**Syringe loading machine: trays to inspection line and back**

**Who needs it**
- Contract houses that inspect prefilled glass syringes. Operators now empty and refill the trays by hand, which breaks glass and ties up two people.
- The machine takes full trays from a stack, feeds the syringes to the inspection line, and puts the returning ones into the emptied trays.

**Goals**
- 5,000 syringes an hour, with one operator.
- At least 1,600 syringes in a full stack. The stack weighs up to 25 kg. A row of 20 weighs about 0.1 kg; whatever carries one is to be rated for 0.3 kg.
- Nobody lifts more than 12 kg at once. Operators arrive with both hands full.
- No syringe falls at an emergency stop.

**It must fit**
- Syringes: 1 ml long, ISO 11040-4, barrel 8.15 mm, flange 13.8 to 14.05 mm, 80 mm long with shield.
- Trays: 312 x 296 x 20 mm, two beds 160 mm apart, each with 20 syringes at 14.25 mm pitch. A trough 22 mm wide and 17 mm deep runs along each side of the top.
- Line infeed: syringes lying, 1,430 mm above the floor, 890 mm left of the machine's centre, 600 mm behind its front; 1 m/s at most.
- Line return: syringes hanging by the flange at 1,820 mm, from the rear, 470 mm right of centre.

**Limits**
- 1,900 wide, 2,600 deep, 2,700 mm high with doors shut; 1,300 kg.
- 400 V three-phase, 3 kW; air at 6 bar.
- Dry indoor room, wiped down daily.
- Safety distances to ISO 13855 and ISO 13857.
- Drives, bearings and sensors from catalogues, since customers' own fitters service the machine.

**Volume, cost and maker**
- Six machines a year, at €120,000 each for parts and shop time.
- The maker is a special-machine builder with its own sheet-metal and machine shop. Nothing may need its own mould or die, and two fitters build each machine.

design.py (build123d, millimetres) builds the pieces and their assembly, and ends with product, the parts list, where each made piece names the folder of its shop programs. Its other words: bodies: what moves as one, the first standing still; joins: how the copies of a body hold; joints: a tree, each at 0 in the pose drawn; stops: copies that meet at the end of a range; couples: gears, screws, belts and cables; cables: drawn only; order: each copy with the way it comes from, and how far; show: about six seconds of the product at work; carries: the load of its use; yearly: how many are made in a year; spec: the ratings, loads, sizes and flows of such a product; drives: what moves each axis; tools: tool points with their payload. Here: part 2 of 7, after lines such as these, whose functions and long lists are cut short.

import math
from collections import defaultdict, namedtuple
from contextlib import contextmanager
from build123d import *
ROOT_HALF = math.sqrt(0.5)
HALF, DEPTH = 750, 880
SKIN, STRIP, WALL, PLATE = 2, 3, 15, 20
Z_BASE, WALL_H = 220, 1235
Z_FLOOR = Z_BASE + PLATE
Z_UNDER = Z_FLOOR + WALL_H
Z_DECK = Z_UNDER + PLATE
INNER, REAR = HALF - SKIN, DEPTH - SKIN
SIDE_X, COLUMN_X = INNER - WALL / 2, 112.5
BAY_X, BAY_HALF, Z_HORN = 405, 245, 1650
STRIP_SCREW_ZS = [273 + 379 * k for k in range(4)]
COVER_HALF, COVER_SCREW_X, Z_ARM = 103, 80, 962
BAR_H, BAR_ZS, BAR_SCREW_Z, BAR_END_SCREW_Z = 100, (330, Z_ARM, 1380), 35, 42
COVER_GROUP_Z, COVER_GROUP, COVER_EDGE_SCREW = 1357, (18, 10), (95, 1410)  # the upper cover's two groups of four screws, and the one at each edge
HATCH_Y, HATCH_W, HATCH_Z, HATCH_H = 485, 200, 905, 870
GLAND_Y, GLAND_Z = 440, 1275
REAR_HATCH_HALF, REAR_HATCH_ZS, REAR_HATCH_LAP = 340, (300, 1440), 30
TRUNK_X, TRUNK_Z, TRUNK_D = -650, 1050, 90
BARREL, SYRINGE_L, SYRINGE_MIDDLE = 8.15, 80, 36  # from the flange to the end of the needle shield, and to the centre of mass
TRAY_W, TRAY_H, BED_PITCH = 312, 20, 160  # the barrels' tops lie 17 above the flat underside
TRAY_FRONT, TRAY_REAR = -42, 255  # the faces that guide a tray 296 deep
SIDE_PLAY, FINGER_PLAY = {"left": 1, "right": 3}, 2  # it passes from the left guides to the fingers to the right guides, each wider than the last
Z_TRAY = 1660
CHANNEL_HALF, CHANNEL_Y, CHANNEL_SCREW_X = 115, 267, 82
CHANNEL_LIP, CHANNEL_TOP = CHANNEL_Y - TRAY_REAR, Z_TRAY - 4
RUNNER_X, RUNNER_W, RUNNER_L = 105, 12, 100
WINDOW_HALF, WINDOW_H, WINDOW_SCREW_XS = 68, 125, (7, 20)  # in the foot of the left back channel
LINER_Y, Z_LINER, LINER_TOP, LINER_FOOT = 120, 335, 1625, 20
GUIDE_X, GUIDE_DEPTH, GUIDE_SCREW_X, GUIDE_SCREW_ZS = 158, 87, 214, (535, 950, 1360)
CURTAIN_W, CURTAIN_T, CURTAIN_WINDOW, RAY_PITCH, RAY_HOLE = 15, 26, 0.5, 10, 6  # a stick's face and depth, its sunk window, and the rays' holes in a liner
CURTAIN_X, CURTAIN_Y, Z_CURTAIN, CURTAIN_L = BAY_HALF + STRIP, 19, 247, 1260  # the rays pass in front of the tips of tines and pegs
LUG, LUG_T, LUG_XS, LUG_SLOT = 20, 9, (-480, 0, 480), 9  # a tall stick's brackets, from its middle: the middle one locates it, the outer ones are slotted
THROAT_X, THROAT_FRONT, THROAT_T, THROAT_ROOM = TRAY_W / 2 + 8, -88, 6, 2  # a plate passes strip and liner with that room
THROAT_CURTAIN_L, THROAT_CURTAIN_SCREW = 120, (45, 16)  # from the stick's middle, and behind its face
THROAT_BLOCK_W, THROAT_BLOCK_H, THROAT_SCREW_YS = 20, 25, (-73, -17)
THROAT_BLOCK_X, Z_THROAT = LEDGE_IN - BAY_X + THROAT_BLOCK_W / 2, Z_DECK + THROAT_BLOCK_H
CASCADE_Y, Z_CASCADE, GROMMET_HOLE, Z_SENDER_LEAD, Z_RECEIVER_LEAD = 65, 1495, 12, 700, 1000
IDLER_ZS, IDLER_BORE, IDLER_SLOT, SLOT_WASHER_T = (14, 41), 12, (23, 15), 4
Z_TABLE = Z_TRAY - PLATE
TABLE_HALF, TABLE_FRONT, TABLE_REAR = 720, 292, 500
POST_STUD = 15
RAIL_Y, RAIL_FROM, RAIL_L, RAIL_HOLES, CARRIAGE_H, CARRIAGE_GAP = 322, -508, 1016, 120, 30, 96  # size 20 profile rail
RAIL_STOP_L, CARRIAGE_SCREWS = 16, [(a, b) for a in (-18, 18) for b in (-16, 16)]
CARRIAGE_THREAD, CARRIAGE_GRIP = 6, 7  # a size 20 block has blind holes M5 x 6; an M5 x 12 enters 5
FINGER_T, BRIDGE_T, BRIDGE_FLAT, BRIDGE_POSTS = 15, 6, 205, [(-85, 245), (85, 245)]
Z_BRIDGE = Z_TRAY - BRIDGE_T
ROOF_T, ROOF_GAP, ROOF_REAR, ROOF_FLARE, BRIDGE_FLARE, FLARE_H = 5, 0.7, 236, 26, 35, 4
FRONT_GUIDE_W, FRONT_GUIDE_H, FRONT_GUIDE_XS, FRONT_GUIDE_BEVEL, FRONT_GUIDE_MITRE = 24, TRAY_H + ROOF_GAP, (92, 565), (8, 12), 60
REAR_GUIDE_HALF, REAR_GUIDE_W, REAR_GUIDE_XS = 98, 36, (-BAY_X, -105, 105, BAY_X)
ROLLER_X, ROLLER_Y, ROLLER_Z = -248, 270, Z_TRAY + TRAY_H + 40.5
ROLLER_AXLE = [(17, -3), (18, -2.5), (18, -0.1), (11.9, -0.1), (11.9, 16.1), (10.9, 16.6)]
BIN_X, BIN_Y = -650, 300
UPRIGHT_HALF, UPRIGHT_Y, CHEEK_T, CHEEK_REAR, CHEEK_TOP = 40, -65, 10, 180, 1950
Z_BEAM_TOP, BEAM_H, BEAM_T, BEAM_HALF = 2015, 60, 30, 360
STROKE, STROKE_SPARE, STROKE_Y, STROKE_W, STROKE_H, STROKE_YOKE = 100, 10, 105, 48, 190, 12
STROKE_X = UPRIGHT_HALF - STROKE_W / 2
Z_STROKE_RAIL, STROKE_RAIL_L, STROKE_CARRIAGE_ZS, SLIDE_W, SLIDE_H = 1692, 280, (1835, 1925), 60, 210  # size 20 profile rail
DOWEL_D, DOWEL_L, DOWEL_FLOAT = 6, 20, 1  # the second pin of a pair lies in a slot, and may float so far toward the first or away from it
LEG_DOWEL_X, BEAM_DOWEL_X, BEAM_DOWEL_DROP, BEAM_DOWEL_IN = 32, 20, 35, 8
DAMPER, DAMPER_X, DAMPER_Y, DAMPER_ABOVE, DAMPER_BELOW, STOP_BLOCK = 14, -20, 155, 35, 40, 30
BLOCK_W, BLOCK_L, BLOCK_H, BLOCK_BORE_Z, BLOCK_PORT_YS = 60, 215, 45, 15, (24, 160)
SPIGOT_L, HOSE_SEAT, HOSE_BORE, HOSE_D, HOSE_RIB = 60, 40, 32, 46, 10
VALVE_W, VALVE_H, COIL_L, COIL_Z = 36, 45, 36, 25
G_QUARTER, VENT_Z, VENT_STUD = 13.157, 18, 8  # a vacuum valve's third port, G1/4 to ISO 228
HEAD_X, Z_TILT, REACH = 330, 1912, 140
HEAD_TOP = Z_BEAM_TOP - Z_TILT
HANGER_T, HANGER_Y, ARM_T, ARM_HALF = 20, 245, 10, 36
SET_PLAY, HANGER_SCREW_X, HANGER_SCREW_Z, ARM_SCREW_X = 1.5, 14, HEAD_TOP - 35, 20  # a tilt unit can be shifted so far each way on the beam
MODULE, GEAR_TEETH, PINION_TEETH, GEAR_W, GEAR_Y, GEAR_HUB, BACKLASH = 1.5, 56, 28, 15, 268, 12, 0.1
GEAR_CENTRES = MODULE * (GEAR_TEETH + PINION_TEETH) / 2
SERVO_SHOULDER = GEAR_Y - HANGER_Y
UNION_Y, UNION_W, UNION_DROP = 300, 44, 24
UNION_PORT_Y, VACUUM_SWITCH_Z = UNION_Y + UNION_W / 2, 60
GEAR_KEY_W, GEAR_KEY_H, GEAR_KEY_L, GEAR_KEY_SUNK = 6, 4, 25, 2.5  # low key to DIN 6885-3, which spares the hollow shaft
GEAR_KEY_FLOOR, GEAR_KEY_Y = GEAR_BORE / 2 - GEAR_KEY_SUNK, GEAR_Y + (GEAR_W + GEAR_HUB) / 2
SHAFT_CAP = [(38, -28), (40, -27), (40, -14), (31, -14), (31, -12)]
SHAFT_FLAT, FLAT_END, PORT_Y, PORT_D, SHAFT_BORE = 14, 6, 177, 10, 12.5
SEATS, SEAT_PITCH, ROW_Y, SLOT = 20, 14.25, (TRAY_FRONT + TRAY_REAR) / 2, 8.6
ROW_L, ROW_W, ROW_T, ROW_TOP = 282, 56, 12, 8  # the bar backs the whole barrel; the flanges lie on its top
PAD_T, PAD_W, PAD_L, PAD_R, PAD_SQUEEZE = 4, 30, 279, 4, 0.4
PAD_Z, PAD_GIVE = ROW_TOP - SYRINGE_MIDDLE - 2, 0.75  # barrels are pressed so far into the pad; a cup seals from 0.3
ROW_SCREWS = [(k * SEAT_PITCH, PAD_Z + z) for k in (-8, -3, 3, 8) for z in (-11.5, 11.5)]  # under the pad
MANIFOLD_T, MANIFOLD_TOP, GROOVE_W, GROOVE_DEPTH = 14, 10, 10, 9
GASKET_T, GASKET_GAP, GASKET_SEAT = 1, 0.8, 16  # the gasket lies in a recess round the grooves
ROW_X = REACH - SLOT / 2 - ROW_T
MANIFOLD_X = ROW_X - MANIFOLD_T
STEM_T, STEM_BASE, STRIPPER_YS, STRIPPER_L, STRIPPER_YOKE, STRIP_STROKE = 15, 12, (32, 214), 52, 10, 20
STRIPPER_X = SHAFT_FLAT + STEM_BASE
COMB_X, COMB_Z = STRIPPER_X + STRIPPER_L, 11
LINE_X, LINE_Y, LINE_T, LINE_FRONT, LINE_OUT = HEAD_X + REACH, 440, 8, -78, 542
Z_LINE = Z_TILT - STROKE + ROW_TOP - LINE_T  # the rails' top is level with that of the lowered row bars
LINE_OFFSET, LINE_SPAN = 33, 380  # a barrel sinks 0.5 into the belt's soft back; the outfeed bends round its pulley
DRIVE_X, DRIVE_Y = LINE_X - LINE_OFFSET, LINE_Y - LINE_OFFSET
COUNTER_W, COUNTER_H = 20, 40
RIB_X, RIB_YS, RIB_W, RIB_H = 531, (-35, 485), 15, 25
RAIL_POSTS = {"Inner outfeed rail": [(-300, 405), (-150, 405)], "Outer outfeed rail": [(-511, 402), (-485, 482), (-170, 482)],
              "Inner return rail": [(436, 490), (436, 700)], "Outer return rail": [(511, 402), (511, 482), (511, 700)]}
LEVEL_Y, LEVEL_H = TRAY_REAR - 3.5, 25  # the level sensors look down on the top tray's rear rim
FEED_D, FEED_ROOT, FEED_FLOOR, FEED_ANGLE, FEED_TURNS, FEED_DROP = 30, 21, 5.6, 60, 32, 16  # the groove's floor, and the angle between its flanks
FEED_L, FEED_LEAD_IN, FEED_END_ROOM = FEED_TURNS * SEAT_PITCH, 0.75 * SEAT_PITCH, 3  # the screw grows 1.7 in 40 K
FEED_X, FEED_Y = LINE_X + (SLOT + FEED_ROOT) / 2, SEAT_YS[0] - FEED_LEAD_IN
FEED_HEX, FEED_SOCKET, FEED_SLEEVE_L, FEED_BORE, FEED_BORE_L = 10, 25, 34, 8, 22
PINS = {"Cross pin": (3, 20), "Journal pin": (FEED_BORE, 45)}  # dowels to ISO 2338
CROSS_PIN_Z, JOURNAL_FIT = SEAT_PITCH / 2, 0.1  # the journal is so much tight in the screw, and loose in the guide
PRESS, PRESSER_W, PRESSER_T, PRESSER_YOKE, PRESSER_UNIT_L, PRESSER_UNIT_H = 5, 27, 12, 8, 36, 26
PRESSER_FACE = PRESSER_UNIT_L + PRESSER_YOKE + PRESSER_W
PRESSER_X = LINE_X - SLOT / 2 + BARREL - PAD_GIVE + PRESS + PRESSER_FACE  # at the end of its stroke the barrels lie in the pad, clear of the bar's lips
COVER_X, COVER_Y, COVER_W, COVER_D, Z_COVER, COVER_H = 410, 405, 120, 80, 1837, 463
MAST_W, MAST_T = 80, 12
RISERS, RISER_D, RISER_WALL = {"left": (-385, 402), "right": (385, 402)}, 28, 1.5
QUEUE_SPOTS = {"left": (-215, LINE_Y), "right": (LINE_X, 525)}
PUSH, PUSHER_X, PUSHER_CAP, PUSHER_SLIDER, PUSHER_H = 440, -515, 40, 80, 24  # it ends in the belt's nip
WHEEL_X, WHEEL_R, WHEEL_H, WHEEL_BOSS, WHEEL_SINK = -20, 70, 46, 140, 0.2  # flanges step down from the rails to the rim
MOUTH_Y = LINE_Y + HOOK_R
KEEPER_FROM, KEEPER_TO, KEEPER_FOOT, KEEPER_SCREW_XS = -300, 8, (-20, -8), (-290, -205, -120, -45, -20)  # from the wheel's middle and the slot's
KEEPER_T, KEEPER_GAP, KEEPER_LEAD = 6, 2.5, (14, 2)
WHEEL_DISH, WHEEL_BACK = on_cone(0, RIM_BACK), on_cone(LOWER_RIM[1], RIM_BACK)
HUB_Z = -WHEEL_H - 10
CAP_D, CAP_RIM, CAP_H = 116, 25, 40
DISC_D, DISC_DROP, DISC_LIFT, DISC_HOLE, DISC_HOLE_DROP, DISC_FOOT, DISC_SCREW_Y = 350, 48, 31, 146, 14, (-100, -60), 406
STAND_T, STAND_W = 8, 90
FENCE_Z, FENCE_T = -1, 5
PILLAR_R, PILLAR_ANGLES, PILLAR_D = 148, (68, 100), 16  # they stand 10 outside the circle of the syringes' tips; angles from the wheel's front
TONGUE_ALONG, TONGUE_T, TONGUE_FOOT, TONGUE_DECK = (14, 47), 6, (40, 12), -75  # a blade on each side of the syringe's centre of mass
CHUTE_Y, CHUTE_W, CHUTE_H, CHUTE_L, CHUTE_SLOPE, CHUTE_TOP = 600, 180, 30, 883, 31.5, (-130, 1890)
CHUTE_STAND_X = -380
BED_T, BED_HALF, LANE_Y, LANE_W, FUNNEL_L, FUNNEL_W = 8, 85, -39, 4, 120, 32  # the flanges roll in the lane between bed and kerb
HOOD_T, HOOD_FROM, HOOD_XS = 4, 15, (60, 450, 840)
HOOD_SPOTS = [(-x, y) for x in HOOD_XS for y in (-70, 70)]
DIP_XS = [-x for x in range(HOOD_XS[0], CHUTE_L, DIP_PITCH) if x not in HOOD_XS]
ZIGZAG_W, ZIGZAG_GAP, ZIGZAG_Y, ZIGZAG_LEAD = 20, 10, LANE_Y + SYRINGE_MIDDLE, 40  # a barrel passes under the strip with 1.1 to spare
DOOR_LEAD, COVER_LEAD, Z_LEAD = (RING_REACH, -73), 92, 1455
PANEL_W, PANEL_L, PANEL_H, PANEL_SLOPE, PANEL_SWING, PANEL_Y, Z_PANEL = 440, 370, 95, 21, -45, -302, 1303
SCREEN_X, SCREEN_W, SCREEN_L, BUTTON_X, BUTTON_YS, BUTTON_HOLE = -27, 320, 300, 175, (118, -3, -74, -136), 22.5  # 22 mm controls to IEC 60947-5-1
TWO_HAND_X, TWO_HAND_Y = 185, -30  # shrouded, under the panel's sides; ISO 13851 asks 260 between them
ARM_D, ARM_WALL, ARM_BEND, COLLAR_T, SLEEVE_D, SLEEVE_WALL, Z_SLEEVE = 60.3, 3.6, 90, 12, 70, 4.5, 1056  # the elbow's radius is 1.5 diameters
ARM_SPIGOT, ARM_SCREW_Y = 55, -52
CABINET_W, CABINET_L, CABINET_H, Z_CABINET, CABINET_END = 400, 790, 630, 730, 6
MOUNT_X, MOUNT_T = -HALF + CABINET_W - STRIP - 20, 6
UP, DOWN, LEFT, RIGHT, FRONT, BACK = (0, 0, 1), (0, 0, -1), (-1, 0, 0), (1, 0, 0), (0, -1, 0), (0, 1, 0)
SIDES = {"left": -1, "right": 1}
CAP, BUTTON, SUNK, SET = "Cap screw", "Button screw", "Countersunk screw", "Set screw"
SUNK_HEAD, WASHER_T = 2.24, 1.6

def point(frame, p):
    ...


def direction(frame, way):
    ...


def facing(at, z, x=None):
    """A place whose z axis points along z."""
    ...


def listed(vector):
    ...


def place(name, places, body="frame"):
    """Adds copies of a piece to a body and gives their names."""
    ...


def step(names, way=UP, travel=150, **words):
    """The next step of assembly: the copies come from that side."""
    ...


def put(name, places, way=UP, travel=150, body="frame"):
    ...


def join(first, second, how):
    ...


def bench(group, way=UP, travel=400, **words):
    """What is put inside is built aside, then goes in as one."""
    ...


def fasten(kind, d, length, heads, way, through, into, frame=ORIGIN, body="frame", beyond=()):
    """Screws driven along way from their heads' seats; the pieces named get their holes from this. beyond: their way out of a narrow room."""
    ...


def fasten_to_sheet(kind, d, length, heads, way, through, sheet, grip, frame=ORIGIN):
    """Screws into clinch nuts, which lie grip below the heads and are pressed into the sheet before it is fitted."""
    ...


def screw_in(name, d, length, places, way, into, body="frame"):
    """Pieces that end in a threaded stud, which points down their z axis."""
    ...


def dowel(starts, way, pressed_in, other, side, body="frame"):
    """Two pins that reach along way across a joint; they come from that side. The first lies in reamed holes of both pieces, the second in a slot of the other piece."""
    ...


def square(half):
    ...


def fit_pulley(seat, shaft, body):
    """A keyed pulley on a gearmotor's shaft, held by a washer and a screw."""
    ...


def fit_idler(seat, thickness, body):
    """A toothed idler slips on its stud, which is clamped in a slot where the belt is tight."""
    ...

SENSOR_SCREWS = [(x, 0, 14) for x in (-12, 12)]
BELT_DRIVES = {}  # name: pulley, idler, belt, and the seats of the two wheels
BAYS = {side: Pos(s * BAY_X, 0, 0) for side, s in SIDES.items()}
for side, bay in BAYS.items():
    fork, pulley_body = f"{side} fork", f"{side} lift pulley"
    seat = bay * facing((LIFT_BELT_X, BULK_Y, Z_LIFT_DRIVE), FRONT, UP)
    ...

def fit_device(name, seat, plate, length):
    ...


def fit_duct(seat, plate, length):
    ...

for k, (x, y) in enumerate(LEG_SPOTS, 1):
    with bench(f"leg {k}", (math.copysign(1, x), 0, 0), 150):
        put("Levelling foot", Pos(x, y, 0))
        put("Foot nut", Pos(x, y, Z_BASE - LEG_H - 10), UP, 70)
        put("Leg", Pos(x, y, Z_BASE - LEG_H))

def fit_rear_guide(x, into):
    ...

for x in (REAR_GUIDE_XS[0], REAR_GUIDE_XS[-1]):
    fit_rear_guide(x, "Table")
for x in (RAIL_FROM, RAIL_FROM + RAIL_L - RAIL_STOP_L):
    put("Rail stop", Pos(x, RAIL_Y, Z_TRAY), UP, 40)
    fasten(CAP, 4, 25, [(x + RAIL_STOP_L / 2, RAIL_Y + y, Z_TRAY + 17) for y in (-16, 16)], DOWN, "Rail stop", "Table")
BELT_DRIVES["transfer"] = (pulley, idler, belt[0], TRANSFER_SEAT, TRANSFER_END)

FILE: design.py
# ---- Back channels, liners, tray guides, light curtains and the front cladding
for side, s in SIDES.items():
    bay = BAYS[side]
    channel = f"Back channel {side}"
    put(channel, bay * Pos(0, CHANNEL_Y, Z_FLOOR), FRONT, 300)
    fasten(BUTTON, 5, 12, [(x, CHANNEL_Y - SKIN, z) for x in (-CHANNEL_SCREW_X, CHANNEL_SCREW_X) for z in (Z_FLOOR + 11, Z_TABLE + 8)], BACK, channel, "Channel sill, Table", bay)
    put("Channel runner", [bay * Pos(x, TRAY_REAR, CHANNEL_TOP) for x in (-RUNNER_X, RUNNER_X)], FRONT, 20)
    fasten_to_sheet(SUNK, 4, 16, [(x, TRAY_REAR, CHANNEL_TOP - z) for x in (-RUNNER_X, RUNNER_X) for z in (30, RUNNER_L - 15)], BACK, "Channel runner", channel, CHANNEL_LIP, bay)
    if side == "left":
        fasten_to_sheet(BUTTON, 4, 6, [(x, CHANNEL_Y - SKIN, Z_FLOOR + WINDOW_H + 11) for x in WINDOW_SCREW_XS], BACK, "", channel, SKIN, bay)
    for hand, h in SIDES.items():
        strip, x, end = ("Jamb strip", s * SIDE_X, "sender") if h == s else ("Column strip", s * COLUMN_X, "receiver")
        tall = bay * facing((h * CURTAIN_X, CURTAIN_Y, Z_CURTAIN + CURTAIN_L / 2), (-h, 0, 0), (0, 0, h))
        short = bay * facing((h * THROAT_X, THROAT_FRONT + THROAT_CURTAIN_L / 2, Z_THROAT - CURTAIN_W / 2), (-h, 0, 0), (0, -h, 0))
        with bench(f"{side} bay, {hand} side", FRONT, 300):
            front = put(strip, Pos(x, STRIP / 2, Z_BASE) * Rot(0, 0, 90 - 90 * s))
            liner = put(f"Bay liner {hand}", bay * Pos(h * BAY_HALF, STRIP, Z_LINER), BACK, 30)
            join(liner, front, "weld")  # spot welds
            join(put("Liner foot", bay * Pos(h * (BAY_HALF + 2), STRIP, Z_LINER), DOWN, 30), liner, "weld")  # TIG
            put(f"Light curtain {end}", tall, (h, 0, 0), 40)
            fasten(CAP, 3, 12, [(along, (CURTAIN_W + LUG) / 2, -LUG_T) for along in LUG_XS], UP, f"Light curtain {end}", f"Bay liner {hand}", tall)
            join(put("Grommet", bay * facing((h * CURTAIN_X, CASCADE_Y, Z_CASCADE), (h, 0, 0)), (h, 0, 0), 15), liner, "press")
            put(f"Tray guide {hand}", bay * Pos(h * (TRAY_W / 2 + SIDE_PLAY[side]), LINER_Y, Z_LINER), (-h, 0, 0), 100)
        fasten(BUTTON, 5, 12, [(x, 0, z) for z in STRIP_SCREW_ZS], BACK, strip, "Side wall, Column wall")
        fasten_to_sheet(BUTTON, 5, 8, [(h * GUIDE_SCREW_X, LINER_Y - SKIN, z) for z in GUIDE_SCREW_ZS], BACK, "", f"Bay liner {hand}", SKIN + STRIP, bay)
        put("Throat block", bay * Pos(h * THROAT_BLOCK_X, 0, Z_DECK), UP, 40)
        with bench(f"{side} throat, {hand} side", FRONT, 240):
            put("Throat plate", bay * Pos(0, 0, Z_THROAT + THROAT_T / 2) * Rot(0, 90 - 90 * h, 0))
            put(f"Throat light curtain {end}", short, DOWN, 30)
            fasten(CAP, 4, 12, [(a * THROAT_CURTAIN_SCREW[0], CURTAIN_W / 2 + THROAT_T, -THROAT_CURTAIN_SCREW[1]) for a in (-1, 1)], FRONT, "Throat plate", f"Throat light curtain {end}", short)
        fasten(CAP, 6, 40, [(h * THROAT_BLOCK_X, y, Z_THROAT + THROAT_T) for y in THROAT_SCREW_YS], DOWN, "Throat plate, Throat block", "Deck, Centre ledge", bay)

# ---- Flange rails with their belts, the pusher and the feed screw
screw_in("Rail post", 10, POST_STUD, [Pos(x, y, Z_TRAY) for spots in RAIL_POSTS.values() for x, y in spots], UP, "Table")
PUSHER, QUEUE_SENSORS, LEVEL_SENSORS = Pos(PUSHER_X, LINE_FRONT, Z_LINE + LINE_T), {}, {}
FEED = facing((FEED_X, FEED_Y, Z_LINE - FEED_DROP), BACK, LEFT)
PRESSER = facing((PRESSER_X, ROW_Y, Z_LINE - RIB_H - PRESSER_UNIT_H / 2), UP, LEFT)
COUNTER_MID = (BARREL + COUNTER_W) / 2
COUNTER_SCREWS = {"outfeed": [(-LINE_X - COUNTER_MID, DRIVE_Y - 8), *((x, LINE_Y + COUNTER_MID) for x in (-420, -260, -100))], "return": [(LINE_X + COUNTER_MID, y) for y in (465, 610, 755)]}
for name, side, along, toward in (("outfeed", "left", RIGHT, BACK), ("return", "right", BACK, RIGHT)):
    rail, outer, guide = f"Inner {name} rail", f"Outer {name} rail", f"{name.title()} guide"
    s = SIDES[side]
    seat = facing((s * DRIVE_X, DRIVE_Y, Z_LINE), DOWN, along)
    end, top = seat * Pos(LINE_SPAN, 0, 0), Z_LINE + LINE_T
    mast = Pos(s * COVER_X, COVER_Y - COVER_D / 2 + SKIN + MAST_T / 2, top)
    with bench(rail.lower()):
        put(rail, Pos(s * LINE_X, 0, Z_LINE))
        put("Mast", mast)
        fasten(SUNK, 6, 20, [(x, 0, -LINE_T) for x in (-25, 25)], UP, rail, "Mast", mast)
        step(place("Belt gearmotor", seat * Pos(0, 0, -LINE_T)) + place("Belt gearmotor shaft", seat * Pos(0, 0, -LINE_T), f"{name} pulley"), UP, 60)
        fasten(SUNK, 4, 16, [(a, b, 0) for a, b in square(11.5)], DOWN, rail, "Belt gearmotor", seat)
        pulley = fit_pulley(seat, "Belt gearmotor shaft", f"{name} pulley")
        idler = fit_idler(end, LINE_T, f"{name} idler")
        belt = step(place("Line belt", seat), in_place="wound")
    fasten(SUNK, 8, 20, [(x, y, top) for x, y in RAIL_POSTS[rail]], DOWN, rail, "Rail post")  # sunk screws centre both rails on their posts, which sets the slot
    with bench(outer.lower()):
        put(outer, Pos(s * LINE_X, 0, Z_LINE))
        put(guide, Pos(s * LINE_X, 0, Z_LINE), DOWN, 60)
        fasten(SUNK, 5, 20, [(x, y, top) for x, y in COUNTER_SCREWS[name]], DOWN, outer, guide)
        put("Rail rib", Pos(s * RIB_X, 0, Z_LINE), DOWN, 40)
        fasten(SUNK, 5, 20, [(s * RIB_X, y, top) for y in range(RIB_YS[0] + 20, RIB_YS[1], 120)], DOWN, outer, "Rail rib")
        LEVEL_SENSORS[side] = facing((s * RIB_X, LEVEL_Y, Z_LINE - RIB_H), DOWN, BACK)  # every step of the lift ends by its reading, so the trays' heights don't add up
        put("Level sensor", LEVEL_SENSORS[side], DOWN, 30)
        fasten(CAP, 4, 35, [(x, 0, LEVEL_H) for x in (-16, 16)], DOWN, "Level sensor", "Rail rib", LEVEL_SENSORS[side])
        if name == "return":  # a turn of the screw lets one syringe in; at rest it holds the queue while the head is away
            with bench("feed screw", FRONT, 30):
                screw = put("Feed screw", FEED, body="feed screw")
                join(put("Journal pin", FEED * Pos(0, 0, FEED_L - FEED_BORE_L), BACK, 30, "feed screw"), screw, "press")
                shaft = put("Feed shaft", FEED, FRONT, 30, "feed screw")
                join(put("Cross pin", FEED * facing((0, -PINS["Cross pin"][1] / 2, CROSS_PIN_Z), BACK), direction(FEED, FRONT), 30, "feed screw"), shaft, "press")
            step(place("Feed gearmotor", FEED) + place("Feed gearmotor sleeve", FEED, "feed screw"), FRONT, 45)
            fasten(SUNK, 4, 12, [(FEED_X + x, FEED_Y - y, top) for x in (-2, 14) for y in (10, 26)], DOWN, outer, "Feed gearmotor")
            fasten(CAP, 5, 20, [(0, 0, -FEED_SLEEVE_L)], UP, "Feed gearmotor sleeve", "Feed shaft", FEED, "feed screw")  # the screw is located at this end only
            with bench("presser", DOWN, 40):
                step(place("Presser cylinder", PRESSER) + place("Presser yoke", PRESSER, "presser"))
                put("Presser", PRESSER * Pos(PRESSER_FACE - PRESSER_W, 0, 0), LEFT, 20, "presser")
                fasten(CAP, 4, 25, [(PRESSER_FACE - 8, y, 0) for y in (-SEAT_PITCH, SEAT_PITCH)], LEFT, "Presser", "Presser yoke", PRESSER, "presser")
            fasten(CAP, 4, 35, [(PRESSER_X - RIB_X, y, -PRESSER_UNIT_H / 2) for y in (-12, 12)], UP, "Presser cylinder", "Rail rib", PRESSER)
    fasten(SUNK, 8, 20, [(x, y, top) for x, y in RAIL_POSTS[outer]], DOWN, outer, "Rail post")
    if name == "outfeed":
        step(place("Pusher cylinder", PUSHER) + place("Pusher slider", PUSHER * Pos(0, PUSHER_CAP, PUSHER_H), "pusher"), UP, 60)
        fasten(CAP, 5, 16, [(0, y, -LINE_T) for y in (10, PUSH + PUSHER_SLIDER + 2 * PUSHER_CAP - 10)], UP, outer, "Pusher cylinder", PUSHER)
        put("Pusher finger", PUSHER * Pos(0, PUSHER_CAP, 0), UP, 70, "pusher")
        fasten(CAP, 4, 16, [(x, PUSHER_CAP - 8, 38) for x in (-8, 8)], BACK, "Pusher finger", "Pusher slider", PUSHER, "pusher")
        put("Flange keeper", Pos(WHEEL_X, LINE_Y, top), UP, 30)
        fasten(SUNK, 4, 12, [(WHEEL_X + x, LINE_Y + sum(KEEPER_FOOT) / 2, top + KEEPER_T) for x in KEEPER_SCREW_XS], DOWN, "Flange keeper", rail)
    QUEUE_SENSORS[side] = facing((*QUEUE_SPOTS[side], top), UP, -Vector(toward))
    put("Queue sensor", QUEUE_SENSORS[side], UP, 40)
    fasten(CAP, 4, 8, [(-24, y, 4) for y in (-9, 9)], DOWN, "Queue sensor", outer, QUEUE_SENSORS[side])
    join(put("Riser tube", Pos(*RISERS[side], Z_TABLE), UP, 200), ["Table-1"], "glue")  # it leads the loom through the belts' loops
    put("Motor cover", Pos(s * COVER_X, COVER_Y, Z_COVER), UP, 520)
    fasten(BUTTON, 5, 12, [(s * COVER_X, COVER_Y - COVER_D / 2, Z_COVER + z) for z in (45, COVER_H - 45)], BACK, "Motor cover", "Mast")
    lid = put("Motor cover lid", Pos(s * COVER_X, COVER_Y, Z_COVER + COVER_H), UP, 20)
    join(put("Lid grommet", Pos(s * COVER_X, COVER_Y, Z_COVER + COVER_H), UP, 15), lid, "press")
    fasten(BUTTON, 5, 12, [(x, 0, Z_COVER + COVER_H + STRIP - top) for x in (-25, 25)], DOWN, "Motor cover lid", "Mast", mast)
    BELT_DRIVES[name] = (pulley, idler, belt[0], seat, end)

# ---- Hold-down roller, turning wheel, chute and bin
ROLLER_SEAT = facing((ROLLER_X, ROLLER_Y - 4 - ROLLER_AXLE[-1][1], ROLLER_Z), BACK, RIGHT)
with bench("roller", UP, 150):
    put("Roller axle", ROLLER_SEAT)
    put("Hold-down roller", ROLLER_SEAT, BACK, 25, "roller")
    put("Roller bracket", Pos(ROLLER_X, ROLLER_Y - 4, Z_LINE + LINE_T), BACK, 20)
    fasten(BUTTON, 6, 12, [(ROLLER_X, ROLLER_Y - 4 + STRIP, ROLLER_Z)], FRONT, "Roller bracket", "Roller axle")
fasten(BUTTON, 5, 12, [(ROLLER_X, y, Z_LINE + LINE_T + STRIP) for y in (375, 400)], DOWN, "Roller bracket", "Inner outfeed rail")
# The wheel parks with a pocket at the mouth, and turns only while the queue sensor sees a queue, which holds the first barrel against the rim.
# At the end of a batch it counts ten more and stops, for a barrel with no queue behind it would be nipped. The last four or five are slid back and taken out by hand, and then it runs empty.
WHEEL_AT = Pos(WHEEL_X, MOUTH_Y + WHEEL_R * ROOT_HALF, Z_LINE + LINE_T - WHEEL_SINK + WHEEL_R * ROOT_HALF) * Rot(45, 0, 0)
WHEEL_SEAT = WHEEL_AT * Pos(0, 0, HUB_Z - SERVO_SHOULDER)
WHEEL_AXIS = direction(WHEEL_AT, UP)
with bench("wheel drive", BACK, 60):
    put("Wheel stand", Pos(WHEEL_X, TABLE_REAR, Z_TABLE))
    step(place("Geared servo", WHEEL_SEAT) + place("Geared servo shaft", WHEEL_SEAT, "wheel"), -WHEEL_AXIS, 50)
    fasten(CAP, 5, 16, [(a, b, STAND_T) for a, b in square(18.5)], DOWN, "Wheel stand", "Geared servo", WHEEL_SEAT)
    with bench("wheel on its hub", WHEEL_AXIS, 30):
        put("Wheel hub", WHEEL_AT, WHEEL_AXIS, 30, "wheel")
        put("Turning wheel", WHEEL_AT, WHEEL_AXIS, 30, "wheel")
        fasten(CAP, 6, 25, [(x, 0, HUB_Z) for x in (-30, 30)], UP, "Wheel hub", "Turning wheel", WHEEL_AT, "wheel")
    put("Wheel cap", WHEEL_AT * Pos(0, 0, WHEEL_DISH[1]), WHEEL_AXIS, 20, "wheel")
    fasten(CAP, 6, 80, [(0, 0, WHEEL_DISH[1] + CAP_H - 7)], DOWN, "Wheel cap", "Geared servo shaft", WHEEL_AT, "wheel")
fasten(CAP, 8, 25, [(WHEEL_X + x, TABLE_REAR + STAND_T, Z_TABLE + PLATE / 2 + 1) for x in (-28, 28)], FRONT, "Wheel stand", "Table")
PILLARS, PILLAR_FOOT = [WHEEL_AT * Rot(0, 0, angle) * Pos(0, -PILLAR_R, 0) for angle in PILLAR_ANGLES], HUB_Z - SERVO_SHOULDER + STAND_T
screw_in("Fence pillar", 10, POST_STUD, [pillar * Pos(0, 0, PILLAR_FOOT) for pillar in PILLARS], WHEEL_AXIS, "Wheel stand")
put("Wheel fence", WHEEL_AT * Pos(0, 0, FENCE_Z), WHEEL_AXIS, 60)

screw_in("Cover pillar", 10, POST_STUD, [pillar * Pos(0, 0, FENCE_Z + FENCE_T) for pillar in PILLARS], WHEEL_AXIS, "Fence pillar")
put("Wheel cover", WHEEL_AT, WHEEL_AXIS, 60)
fasten(BUTTON, 5, 12, [point(pillar, (0, 0, DISC_LIFT + STRIP)) for pillar in PILLARS], -WHEEL_AXIS, "Wheel cover", "Cover pillar")
fasten(BUTTON, 5, 12, [(WHEEL_X + x, DISC_SCREW_Y, Z_LINE + LINE_T + STRIP) for x in (DISC_FOOT[0] + 10, DISC_FOOT[1] - 10)], DOWN, "Wheel cover", "Inner outfeed rail")
CHUTE_AT = Pos(CHUTE_TOP[0], CHUTE_Y, CHUTE_TOP[1]) * Rot(0, -CHUTE_SLOPE, 0)
CHUTE_REAR = CHUTE_Y + CHUTE_W / 2
CHUTE_SCREWS = [point(CHUTE_AT, (-x, CHUTE_W / 2 + STRIP, 19)) for x in (210, 320, 780, 820)]
put("Bin shelf", Pos(BIN_X, BIN_Y, Z_TRAY))
fasten(SUNK, 8, 35, [(BIN_X + x, y, Z_TRAY + PLATE) for x, y in ((-40, 320), (40, 320), (0, 435))], DOWN, "Bin shelf", "Table")
join(put("Reject bin", Pos(BIN_X, BIN_Y, Z_TRAY + PLATE)), ["Bin shelf-1"], "rests")

# ---- Bridge, guides and roof; the roof holds a tray's one end down while the other crosses from tine to tine
screw_in("Bridge post", 10, POST_STUD, [Pos(x, y, Z_DECK) for x, y in BRIDGE_POSTS], UP, "Centre ledge")
with bench("tray tunnel", FRONT, 380):
    put("Bridge", Pos(0, 0, Z_BRIDGE))
    for x in REAR_GUIDE_XS[1:3]:
        fit_rear_guide(x, "Bridge")
    for side in SIDES:
        put(f"Front guide {side}", Pos(0, TRAY_FRONT, Z_TRAY), UP, 30)
    put("Tray roof", Pos(0, 0, Z_TRAY + FRONT_GUIDE_H), UP, 30)
    fasten(CAP, 5, 35, [(s * x, TRAY_FRONT - 16, Z_TRAY + FRONT_GUIDE_H + ROOF_T) for s in (-1, 1) for x in (110, 185)], DOWN, "Tray roof, Front guide left, Front guide right", "Bridge")
fasten(SUNK, 8, 20, [(x, y, Z_TRAY) for x, y in BRIDGE_POSTS], DOWN, "Bridge", "Bridge post")

# ---- Upright and beam; a profile rail guides the beam, a cylinder lifts it, and a damper's collar sets its lower level
CYLINDER_TOP = Pos(STROKE_X, STROKE_Y, Z_BEAM_TOP - STROKE_YOKE - STROKE - STROKE_SPARE)
STROKE_RAIL = facing((0, UPRIGHT_Y + PLATE, Z_STROKE_RAIL), BACK, UP)
DAMPER_SEAT = Pos(DAMPER_X, DAMPER_Y, Z_BEAM_TOP - STROKE - DAMPER_ABOVE)
with bench("upright", FRONT, 320):
    put("Upright leg", Pos(0, UPRIGHT_Y, Z_DECK))
    carriages = [STROKE_RAIL * Pos(z - Z_STROKE_RAIL, 0, 0) for z in STROKE_CARRIAGE_ZS]
    step(place("Stroke rail", STROKE_RAIL) + place("Stroke carriage", carriages, "beam"), BACK, 40)
    fasten(CAP, 5, 20, [(x, 0, 9) for x in (8, 68, 188)], DOWN, "Stroke rail", "Upright leg", STROKE_RAIL)
    put("Slide plate", Pos(0, 0, Z_BEAM_TOP), BACK, 30, "beam")
    fasten(CAP, 5, 12, [point(carriage, (a, b, CARRIAGE_H + CARRIAGE_GRIP)) for carriage in carriages for a, b in CARRIAGE_SCREWS], FRONT, "Slide plate", "Stroke carriage", body="beam")
    dowel([(x, BEAM_DOWEL_IN - DOWEL_L, Z_BEAM_TOP - BEAM_DOWEL_DROP) for x in (-BEAM_DOWEL_X, BEAM_DOWEL_X)], BACK, "Slide plate-1", "Beam", BACK, "beam")
    for cheek, s in (("Right cheek", 1), ("Left cheek", -1)):
        put(cheek, Pos(s * (UPRIGHT_HALF + CHEEK_T / 2), 0, Z_DECK), (s, 0, 0), 30)
        fasten(SUNK, 6, 20, [(s * (UPRIGHT_HALF + CHEEK_T), UPRIGHT_Y + PLATE / 2, z) for z in (1560, 1730, 1900)], (-s, 0, 0), cheek, "Upright leg")
    step(place("Stroke cylinder", CYLINDER_TOP) + place("Stroke yoke", CYLINDER_TOP * Pos(0, 0, STROKE + STROKE_SPARE), "beam"), UP, 260)
    fasten(SUNK, 6, 20, [(STROKE_W / 2 + CHEEK_T, y, z) for y in (-16, 16) for z in (-12, 18 - STROKE_H)], LEFT, "Right cheek", "Stroke cylinder", CYLINDER_TOP)
    put("Stop block", DAMPER_SEAT, BACK, 50)
    fasten(SUNK, 6, 16, [(-UPRIGHT_HALF - CHEEK_T - DAMPER_X, y, -STOP_BLOCK / 2) for y in (-9, 9)], RIGHT, "Left cheek", "Stop block", DAMPER_SEAT)
    screw_in("Shock absorber", DAMPER, DAMPER_BELOW, [DAMPER_SEAT], UP, "Stop block")
dowel([(x, UPRIGHT_Y + PLATE / 2, Z_DECK - DOWEL_L / 2) for x in (-LEG_DOWEL_X, LEG_DOWEL_X)], UP, "Centre ledge-1", "Upright leg", DOWN)
fasten(CAP, 8, 35, [(x, UPRIGHT_Y + PLATE / 2, Z_UNDER) for x in (-16, 16)], UP, "Centre ledge", "Upright leg")
fasten(CAP, 5, 30, [(s * (UPRIGHT_HALF + CHEEK_T / 2), 150, Z_UNDER) for s in (-1, 1)], UP, "Centre ledge", "Left cheek, Right cheek")
HEADS = {side: Pos(s * HEAD_X, 0, Z_TILT) for side, s in SIDES.items()}
ALONG_Y = Rot(-90, 0, 0)
VACUUM_VALVES = {side: Pos(0, y, Z_BEAM_TOP + BLOCK_H) * Rot(0, 0, turn) for side, y, turn in zip(("right", "left"), BLOCK_PORT_YS, (0, 180))}
HOSE_STARTS = {side: point(valve, (0, 0, VALVE_H)) for side, valve in VACUUM_VALVES.items()}
HOSE_ENDS = {side: point(head, (0, UNION_PORT_Y, HEAD_TOP)) for side, head in HEADS.items()}
END_SPIGOTS, HEAD_VALVES, HEAD_EARTHS, VACUUM_SWITCHES = {}, {}, {}, {}
with bench("beam", path=[[0, 9, 0], [0, 0, 400]]):
    put("Beam", Pos(0, 0, Z_BEAM_TOP), body="beam")
    put("Vacuum block", Pos(0, 0, Z_BEAM_TOP), body="beam")
    fasten(CAP, 6, 55, [(x, y, Z_BEAM_TOP + BLOCK_H) for x in (-24, 24) for y in (7, BEAM_T - 7)], DOWN, "Vacuum block", "Beam", body="beam")
    for side, s in SIDES.items():
        head, stripper, pinion, fixed = f"{side} head", f"{side} stripper", f"{side} pinion", HEADS[side]
        arm = fixed * Rot(0, 90 - 90 * s, 0)
        out, servo = direction(arm, RIGHT), fixed * Pos(0, HANGER_Y, GEAR_CENTRES) * ALONG_Y
        with bench(f"{side} tilt unit", (s, 0, 0), 120):
            put("Head stem", arm * Pos(SHAFT_FLAT, 0, 0), body=head)
            units = [arm * Pos(STRIPPER_X, y, 0) for y in STRIPPER_YS]
            step(place("Stripper cylinder", units, head) + place("Stripper yoke", units, stripper), out, 90)
            fasten(SUNK, 4, 20, [(SHAFT_FLAT, y + dy, 0) for y in STRIPPER_YS for dy in (-12, 12)], RIGHT, "Head stem", "Stripper cylinder", arm, head)
            manifold, row = f"Manifold {side}", arm * Pos(ROW_X, ROW_Y, 0) * Rot(90 - 90 * s, 0, 0)
            put(manifold, arm * Pos(MANIFOLD_X, ROW_Y, 0), out, 20, head)
            fasten(CAP, 4, 16, [(MANIFOLD_X + MANIFOLD_T - GROOVE_DEPTH, y, 0) for y in (130, 158)], LEFT, manifold, "Head stem", arm, head)
            put("Row gasket", fixed * Pos(s * (ROW_X - GASKET_GAP / 2), ROW_Y, 0), out, 20, head)
            bar = put("Row bar", row, out, 20, head)
            fasten(CAP, 3, 12, [(3.5, y, z) for y, z in ROW_SCREWS], LEFT, "Row bar", manifold, row, head)
            join(put("Row pad", row * Pos(ROW_T - PAD_T, 0, PAD_Z), out, 10, head), bar, "press")
            put("Stripper comb", arm * Pos(COMB_X, ROW_Y, s * (COMB_Z + SKIN / 2)), UP, 20, stripper)
            fasten(BUTTON, 4, 8, [(COMB_X + STRIPPER_YOKE / 2, y + dy, s * (COMB_Z + SKIN)) for y in STRIPPER_YS for dy in (-11, 11)], (0, 0, -s), "Stripper comb", "Stripper yoke", arm, stripper)
            shaft = put("Tilt shaft", arm * ALONG_Y, -out, 30, head)
            fasten(CAP, 6, 35, [(-11, y, 0) for y in (62, 140)], RIGHT, "Tilt shaft", "Head stem", arm, head)
            for y, way, hanger, hanger_y in ((-12, FRONT, "Front hanger", -HANGER_T), (HANGER_Y, BACK, "Rear hanger", HANGER_Y)):
                seat = fixed * Pos(0, y, 0) * ALONG_Y
                inner, outer = place("Tilt bearing inner", seat, head), place("Tilt bearing outer", seat, "beam")
                step(inner + outer, way, 80)
                join(inner, shaft, "press")
                join(outer, put(hanger, fixed * Pos(0, hanger_y, 0), way, 90, "beam"), "press")
            put("Shaft cap", arm * ALONG_Y, FRONT, 30, head)
            fasten(SUNK, 6, 25, [(0, SHAFT_CAP[0][1], 0)], BACK, "Shaft cap", "Tilt shaft", arm, head)
            meshed = servo * Rot(0, 0, 180 / PINION_TEETH)
            step(place("Geared servo", servo * Rot(0, 0, 90 - 90 * s), "beam") + place("Geared servo shaft", meshed, pinion), path=[[0, -45, 0], [0, 0, 100]])
            fasten(SUNK, 5, 30, [(a, b, HANGER_T) for a, b in square(18.5)], DOWN, "Rear hanger", "Geared servo", servo, "beam")
            HEAD_EARTHS[side] = fixed * facing((-s * ARM_HALF, HANGER_Y + HANGER_T / 2, 25), -out)
            screw_in("Earth stud", 6, 6, [HEAD_EARTHS[side]], -out, "Rear hanger", "beam")
            put("Gear key", arm * Pos(GEAR_KEY_FLOOR, GEAR_KEY_Y, 0) * ALONG_Y, out, 10, head)
            put("Tilt gear", arm * Pos(0, GEAR_Y, 0) * ALONG_Y, BACK, 60, head)
            fasten(SET, 5, 5, [(GEAR_KEY_FLOOR + GEAR_KEY_H + 5, GEAR_Y + GEAR_W + GEAR_HUB / 2, 0)], LEFT, "", "Tilt gear", arm, head)
            put("Tilt pinion", meshed * Pos(0, 0, SERVO_SHOULDER), BACK, 30, pinion)
            put("Retaining washer", meshed * Pos(0, 0, SERVO_SHOULDER + GEAR_W), BACK, 10, pinion)
            fasten(CAP, 6, 16, [(0, 0, SERVO_SHOULDER + GEAR_W + WASHER_T)], DOWN, "", "Geared servo shaft", meshed, pinion)
            with bench(f"{side} union", BACK, 30):
                union = put("Union block", fixed * Pos(0, UNION_Y, 0), body="beam")
                join(put("Lip seal", fixed * Pos(0, UNION_Y, 0) * ALONG_Y, FRONT, 15, "beam"), union, "press")
                VACUUM_SWITCHES[side] = fixed * facing((0, UNION_Y + UNION_W, VACUUM_SWITCH_Z), BACK, RIGHT)  # the beam rises only once it reports the row held, or let go
                put("Vacuum switch", VACUUM_SWITCHES[side], BACK, 15, "beam")
            put("Head arm", fixed * Pos(0, 0, HEAD_TOP), body="beam")
            fasten(CAP, 6, 20, [(x, HANGER_Y + HANGER_T / 2, HEAD_TOP + ARM_T) for x in (-27, 27)], DOWN, "Head arm", "Rear hanger", fixed, "beam")
            fasten(CAP, 5, 20, [(w, UNION_PORT_Y + w, HEAD_TOP + ARM_T) for w in (-16.5, 16.5)], DOWN, "Head arm", "Union block", fixed, "beam")
            END_SPIGOTS[side] = put("Hose spigot", Pos(HOSE_ENDS[side]), UP, 30, "beam")
            HEAD_VALVES[side] = fixed * facing((-s * ARM_HALF, 150, HEAD_TOP + ARM_T / 2), -out, (0, -s, 0))
            put("Head valve", HEAD_VALVES[side], -out, 30, "beam")
            fasten(CAP, 4, 12, [(x, 0, STRIP) for x in (-25, 25)], DOWN, "Head valve", "Head arm", HEAD_VALVES[side], "beam")
        # These four screws pass wide holes. They are tightened last, with the beam down and a gauge of the slot's width between row bar and outer rail
        seats = [fixed * facing((x, -HANGER_T, HANGER_SCREW_Z), FRONT) for x in (-HANGER_SCREW_X, HANGER_SCREW_X)]
        put("Slot washer", seats, FRONT, 10, "beam")
        fasten(CAP, 8, 40, [point(seat, (0, 0, SLOT_WASHER_T)) for seat in seats], BACK, "", "Beam", body="beam")
        seats = [fixed * Pos(x, BEAM_T / 2, HEAD_TOP + ARM_T) for x in (-ARM_SCREW_X, ARM_SCREW_X)]
        put("Retaining washer", seats, UP, 10, "beam")
        fasten(CAP, 6, 25, [point(seat, (0, 0, WASHER_T)) for seat in seats], DOWN, "", "Beam", body="beam")
fasten(CAP, 8, 40, [(0, BEAM_T, Z_BEAM_TOP - z) for z in (22, 48)], FRONT, "Beam", "Slide plate", body="beam", beyond=[[-100, 0, 0], [0, 0, 200]])
fasten(CAP, 6, 55, [(21, STROKE_Y + y, Z_BEAM_TOP + BLOCK_H) for y in (-20, 20)], DOWN, "Vacuum block", "Stroke yoke", body="beam")
put("Hose spigot", facing((0, BLOCK_L, Z_BEAM_TOP + BLOCK_BORE_Z), BACK), BACK, 30, "beam")
for side in SIDES:
    span = HOSE_ENDS[side] - HOSE_STARTS[side]
    put("Vacuum valve", VACUUM_VALVES[side], UP, 30, "beam")
    put("Vent filter", VACUUM_VALVES[side] * facing((-VALVE_W / 2, 0, VENT_Z), LEFT), direction(VACUUM_VALVES[side], LEFT), 15, "beam")
    start = put("Hose spigot", Pos(HOSE_STARTS[side]), UP, 30, "beam")
    with bench(f"{side} hose", UP, 60):
        hose = put(f"Suction hose {side}", facing(HOSE_STARTS[side], UP, (span.X, span.Y, 0)), body="beam")
        join(put("Hose clip", [Pos(end + Vector(0, 0, SPIGOT_L - HOSE_SEAT + 10)) for end in (HOSE_STARTS[side], HOSE_ENDS[side])], DOWN, 30, "beam"), hose, "clamp")
    join(hose, start + END_SPIGOTS[side], "press")

# ---- Column covers and the panel's arm
put("Lower column cover", Pos(0, 0, Z_BASE), FRONT, 30)
cover = put("Upper column cover", Pos(0, 0, Z_ARM), FRONT, 30)
join(put("Grommet", [facing((s * COVER_LEAD, 0, Z_LEAD), FRONT) for s in (-1, 1)], FRONT, 15), cover, "press")
fasten(BUTTON, 5, 12, [(s * COVER_SCREW_X, 0, z) for s in (-1, 1) for z in (BAR_ZS[0] - BAR_SCREW_Z, Z_ARM - BAR_SCREW_Z, Z_ARM + BAR_SCREW_Z)], BACK, "Lower column cover, Upper column cover", "Column bar")
COVER_TOP_SCREWS = [(COVER_SCREW_X + a * COVER_GROUP[0], COVER_GROUP_Z + b * COVER_GROUP[1]) for a, b in square(0.5)] + [COVER_EDGE_SCREW]
fasten(BUTTON, 4, 10, [(s * x, 0, z) for s in (-1, 1) for x, z in COVER_TOP_SCREWS], BACK, "Upper column cover", "Column bar")
COLUMN_SENSOR = facing((25, 0, 1435), FRONT, RIGHT)
put("Photo sensor", COLUMN_SENSOR, FRONT, 40)
fasten_to_sheet(CAP, 4, 20, SENSOR_SCREWS, DOWN, "Photo sensor", "Upper column cover", 14 + STRIP, COLUMN_SENSOR)
ARM_ROOT = facing((0, STRIP, Z_ARM), FRONT, RIGHT)
with bench("panel arm", FRONT, 40):
    collar = put("Arm collar", ARM_ROOT)
    join(put("Panel arm", Pos(0, STRIP - COLLAR_T, Z_ARM), FRONT, ARM_SPIGOT + 15), collar, "weld")  # TIG
    fasten(CAP, 8, 16, [(0, ARM_SCREW_Y, Z_ARM - ARM_D / 2)], UP, "Panel arm", "Arm collar")  # it clocks the elbow
fasten(CAP, 6, 30, [(a, b, -PLATE) for a, b in square(14)], UP, "Column bar", "Arm collar", ARM_ROOT)

# ---- Skins, hatches and what hangs on the left side
for side, s in SIDES.items():
    skin = f"{side.title()} skin"
    put(skin, Pos(s * (HALF - SKIN / 2), 0, Z_BASE), (s, 0, 0), 30)
    fasten(BUTTON, 5, 12, [(s * HALF, y, z) for y in (45, 850) for z in (300, 800, 1297)], (-s, 0, 0), skin, "Side wall")
    with bench(f"{side} hatch", (s, 0, 0), 30):
        put("Hatch", Pos(s * (HALF - SKIN / 2), HATCH_Y, HATCH_Z))
        gland = facing((s * HALF, GLAND_Y, GLAND_Z), (s, 0, 0), BACK)
        put("Cable gland" if side == "left" else "Air inlet", gland, (s, 0, 0), 20)
        put("Gland nut", gland * Pos(0, 0, -SKIN - 5), (-s, 0, 0), 12)
    fasten(BUTTON, 5, 12, [(s * HALF, HATCH_Y + y, z) for y in (-85, 85) for z in (526, 785, 1045, 1305)], (-s, 0, 0), "Hatch", "Side wall")
put("Cable hook", Pos(-HALF, 140, 965), LEFT, 30)
fasten(BUTTON, 5, 16, [(-HALF - STRIP, 140, z) for z in (1000, 1030)], RIGHT, "Cable hook, Left skin", "Side wall")
CLIP_SPOTS = [(235, 1218), (290, 1070), (97, 1445)]
put("Cable clip", [facing((-HALF, y, z), LEFT, FRONT) for y, z in CLIP_SPOTS], LEFT, 20)
fasten(BUTTON, 4, 10, [(-HALF - SKIN, y, z + 14) for y, z in CLIP_SPOTS], RIGHT, "Cable clip, Left skin", "Side wall")
put("Chute stand", Pos(CHUTE_STAND_X, CHUTE_REAR, Z_DECK))
fasten(CAP, 6, 16, [(CHUTE_STAND_X + x, CHUTE_REAR + 28, Z_DECK + STRIP) for x in (-50, 50)], DOWN, "Chute stand", "Deck")
put("Chute bracket", Pos(-HALF, CHUTE_REAR, 1400), LEFT, 30)
fasten(BUTTON, 5, 16, [(-HALF - STRIP, CHUTE_REAR + 28, z) for z in (1370, 1440)], RIGHT, "Chute bracket, Left skin", "Side wall")
TONGUE_AT = Pos(point(WHEEL_AT, (0, WHEEL_R, 0)))
TONGUE_SPOTS = [(-x, TONGUE_AT.position.Y + (sum(TONGUE_ALONG) + TONGUE_T) / 2 - CHUTE_Y) for x in (12, TONGUE_FOOT[0] - 10)]
with bench("chute", path=[[0, 0, 7], [-150, 0, 0], listed(direction(CHUTE_AT, LEFT) * 750)]):
    put("Chute", CHUTE_AT)
    slope_up = direction(CHUTE_AT, UP)
    put("Wheel tongue", TONGUE_AT, -slope_up, 40)
    for strip in ("Chute bed", "Chute kerb"):
        put(strip, CHUTE_AT * Pos(0, 0, SKIN), slope_up, 40)
    fasten(SUNK, 5, 30, [(x, y, SKIN + BED_T) for x, y in TONGUE_SPOTS], DOWN, "Chute bed, Chute, Wheel tongue", "", CHUTE_AT)
    put("Tongue nut", [CHUTE_AT * facing((x, y, -TONGUE_FOOT[1]), DOWN) for x, y in TONGUE_SPOTS], -slope_up, 15)
    put("Spacer", [CHUTE_AT * Pos(x, y, SKIN + BED_T) for x, y in HOOD_SPOTS], slope_up, 30)
    fasten(BUTTON, 6, 20, [(x, y, 0) for x, y in HOOD_SPOTS], UP, "Chute, Chute bed, Chute kerb", "Spacer", CHUTE_AT)
    with bench("chute hood", slope_up, 30):
        put("Chute hood", CHUTE_AT * Pos(0, 0, CHUTE_H))
        put("Zigzag strip", CHUTE_AT * Pos(0, ZIGZAG_Y, CHUTE_H), -slope_up, 20)
        fasten(BUTTON, 5, 12, [(x, ZIGZAG_Y, CHUTE_H + HOOD_T) for x in DIP_XS[::9]], DOWN, "Chute hood", "Zigzag strip", CHUTE_AT)
    put("Retaining washer", [CHUTE_AT * Pos(x, y, CHUTE_H + HOOD_T) for x, y in HOOD_SPOTS], slope_up, 10)
    fasten(BUTTON, 6, 12, [(x, y, CHUTE_H + HOOD_T + WASHER_T) for x, y in HOOD_SPOTS], DOWN, "Chute hood", "Spacer", CHUTE_AT)
for holder, heads in (("Chute stand", CHUTE_SCREWS[:2]), ("Chute bracket", CHUTE_SCREWS[2:])):
    fasten_to_sheet(BUTTON, 5, 8, heads, FRONT, holder, "Chute", STRIP + SKIN)
CHUTE_SENSOR = facing((-815, CHUTE_REAR, 1375), FRONT, RIGHT)
put("Photo sensor", CHUTE_SENSOR, FRONT, 30)
fasten_to_sheet(CAP, 4, 20, SENSOR_SCREWS, DOWN, "Photo sensor", "Chute bracket", 14 + STRIP, CHUTE_SENSOR)
put("Rear skin", Pos(0, REAR, Z_BASE), BACK, 30)
fasten(BUTTON, 5, 12, [(x, DEPTH, z) for x in (-SIDE_X, -BAY_X, BAY_X, SIDE_X) for z in (330, 640, 1430)], FRONT, "Rear skin", "Side wall, Stile")
put("Rear hatch", Pos(0, DEPTH, 0), BACK, 30)
fasten_to_sheet(BUTTON, 5, 8, [(s * (REAR_HATCH_HALF - REAR_HATCH_LAP / 2), DEPTH + SKIN, REAR_HATCH_ZS[0] + 30 + 360 * k) for s in (-1, 1) for k in range(4)], FRONT, "Rear hatch", "Rear skin", 2 * SKIN)

# ---- Control cabinet
CABINET = Pos(-HALF, DEPTH, Z_CABINET)
with bench("cabinet", BACK, 60):
    shell = put("Cabinet shell", CABINET * Pos(0, CABINET_END, 0))
    join(put("Cabinet front end", CABINET, FRONT, 20) + put("Cabinet rear end", CABINET * Pos(0, CABINET_L - CABINET_END, 0), BACK, 20), shell, "weld")  # TIG
fasten(CAP, 8, 20, [(x, DEPTH + CABINET_END, Z_CABINET + z) for x in (-SIDE_X, -BAY_X - 25) for z in (60, CABINET_H - 45)], FRONT, "Cabinet front end, Rear skin", "Side wall, Stile")
SPACER_SPOTS = [(DEPTH + y, Z_CABINET + z) for y in (60, CABINET_L - 60) for z in (55, CABINET_H - 55)]
put("Spacer", [facing((MOUNT_X, y, z), RIGHT) for y, z in SPACER_SPOTS], LEFT, 30)
fasten(BUTTON, 6, 12, [(-HALF + CABINET_W, y, z) for y, z in SPACER_SPOTS], LEFT, "Cabinet shell", "Spacer")
put("Mounting plate", Pos(MOUNT_X, DEPTH + CABINET_L / 2, Z_CABINET + CABINET_H / 2), LEFT, 400)
fasten(BUTTON, 6, 12, [(MOUNT_X - MOUNT_T, y, z) for y, z in SPACER_SPOTS], RIGHT, "Mounting plate", "Spacer")
Z_UPPER_ROW, Z_CABINET_DUCT, Z_LOWER_ROW = 1220, 1085, 920
CABINET_ROWS = {
    Z_UPPER_ROW: [("Breakers", 1555), ("Motor starter", 1445), ("Contactor", 1395), ("Contactor", 1345), ("Power supply", 1283), ("Fuse block", 1218), ("Safety relay", 1165), ("Controller", 1035)],
    Z_LOWER_ROW: [("Inverter", 1555), ("Inverter", 1475), *(("Servo drive", 1395 - 80 * k) for k in range(4)), ("Terminal strip", 1035)],
}


def on_mounting_plate(y, z):
    return facing((MOUNT_X - MOUNT_T, y, z), LEFT, FRONT)


for z, row in CABINET_ROWS.items():
    for name, y in row:
        fit_device(name, on_mounting_plate(y, z), "Mounting plate", 8)
fit_duct(on_mounting_plate(DEPTH + CABINET_L / 2, Z_CABINET_DUCT), "Mounting plate", 8)
CABINET_EARTH = on_mounting_plate(1000, 820)
screw_in("Earth stud", 6, 6, [CABINET_EARTH], LEFT, "Mounting plate")
SHELL_EARTH = facing((-400, DEPTH + CABINET_L - CABINET_END, 850), FRONT)
screw_in("Earth stud", 6, 6, [SHELL_EARTH], FRONT, "Cabinet rear end")
MAIN_SWITCH, MAINS_GLAND, FAN = (facing((x, DEPTH + CABINET_L, z), BACK, LEFT) for x, z in ((-680, 1240), (-430, 780), (-560, 1020)))
put("Main switch", MAIN_SWITCH, BACK, 80)
fasten(BUTTON, 4, 10, [(a, b, 4) for a, b in square(30)], DOWN, "Main switch", "Cabinet rear end", MAIN_SWITCH)
put("Filter fan", FAN, BACK, 80)
fasten(BUTTON, 4, 10, [(a, b, 4) for a, b in square(68)], DOWN, "Filter fan", "Cabinet rear end", FAN)
put("Cable gland", MAINS_GLAND, BACK, 20)
put("Gland nut", MAINS_GLAND * Pos(0, 0, -CABINET_END - 5), FRONT, 12)
MAINS_PLUG = facing((-150, 1500, 32), RIGHT)
put("Mains plug", MAINS_PLUG)
join(put("Trunk bush", facing((TRUNK_X, DEPTH + CABINET_END, TRUNK_Z), BACK), BACK, 20), ["Cabinet front end-1"], "press")
put("Cabinet door", CABINET * Pos(0, CABINET_L / 2, CABINET_H / 2), LEFT, 30)
fasten_to_sheet(BUTTON, 5, 8, [(-HALF, DEPTH + CABINET_L / 2 + y, Z_CABINET + z) for y in (-330, 0, 330) for z in (19, CABINET_H - 19)], RIGHT, "Cabinet door", "Cabinet shell", SKIN + STRIP)
GRILLE = facing((-HALF, DEPTH + 65, 985), LEFT, FRONT)
put("Outlet grille", GRILLE, LEFT, 20)
fasten_to_sheet(BUTTON, 4, 8, [(0, y, 4) for y in (-178, 178)], DOWN, "Outlet grille", "Cabinet door", 4 + SKIN, GRILLE)

# ---- Operator panel
PANEL = Pos(0, PANEL_Y, Z_PANEL) * Rot(0, 0, PANEL_SWING) * Rot(PANEL_SLOPE, 0, 0) * Pos(-8, -7, 0)
PANEL_NORMAL = direction(PANEL, UP)
SLEEVE_L = Z_PANEL - PANEL_H / math.cos(math.radians(PANEL_SLOPE)) - Z_SLEEVE
ARM_TOP = Z_SLEEVE + SLEEVE_L - ARM_D / 2 * math.tan(math.radians(PANEL_SLOPE))
SLEEVE = Pos(0, PANEL_Y, Z_SLEEVE) * Rot(0, 0, PANEL_SWING)
TWO_HANDS = [PANEL * facing((s * TWO_HAND_X, TWO_HAND_Y, -PANEL_H), DOWN, (-s, 0, 0)) for s in (-1, 1)]
with bench("panel floor", path=[[0, 0, 150], [0, -400, 0]]):
    sleeve = put("Panel sleeve", SLEEVE)
    join(put("Panel floor", PANEL * Pos(0, 0, -PANEL_H), PANEL_NORMAL, 30), sleeve, "weld")  # TIG
    put("Two-hand button", TWO_HANDS, -PANEL_NORMAL, 60)
    put("Button nut", [button * Pos(0, 0, -STRIP - 5) for button in TWO_HANDS], PANEL_NORMAL, 50)
for turn in (-45, 45):  # the panel is turned to the operator once and locked there, so its swivel is no joint
    fasten(SET, 5, 5, [(0, ARM_D / 2 + 5, z) for z in (20, 70)], FRONT, "", "Panel sleeve", SLEEVE * Rot(0, 0, turn))
with bench("panel top", path=[listed(PANEL_NORMAL * 45), listed(direction(PANEL, FRONT) * 500)]):
    housing = put("Panel housing", PANEL)
    step(place("Touchscreen", PANEL * Pos(SCREEN_X, 0, 0)) + place("Touchscreen glass", PANEL * Pos(SCREEN_X, 0, 3)), PANEL_NORMAL, 70)
    join(["Touchscreen glass-1"], ["Touchscreen-1"], "glue")
    fasten(BUTTON, 4, 6, [(SCREEN_X + a * (SCREEN_W / 2 - 7), b * 100, -SKIN) for a, b in square(1)], UP, "Panel housing", "Touchscreen", PANEL)
    for name, y in zip(("Stop button base", "Blanking cap", "Push button", "Push button"), BUTTON_YS):
        control = PANEL * Pos(BUTTON_X, y, 0)
        step(place(name, control) + (place("Stop button head", control) if y == BUTTON_YS[0] else []), PANEL_NORMAL, 60)
        put("Button nut", control * Pos(0, 0, -SKIN - 5), -PANEL_NORMAL, 50)
    join(put("Corner pad", [PANEL * Pos(s * (PANEL_W / 2 - 42), -PANEL_L / 2, -PANEL_H) for s in (-1, 1)], direction(PANEL, FRONT), 20), housing, "glue")
for s in (-1, 1):
    fasten_to_sheet(BUTTON, 4, 8, [(s * PANEL_W / 2, y, 17 - PANEL_H) for y in (-120, 120)], (-s, 0, 0), "Panel housing", "Panel floor", SKIN + 0.1 + STRIP, PANEL)

# ---- Guard
put("Side shield", Pos(TABLE_HALF, 0, Z_DECK), UP, 750)
fasten(BUTTON, 5, 12, [(TABLE_HALF + SKIN, y, Z_TABLE + PLATE / 2) for y in (320, 470)], LEFT, "Side shield", "Table")
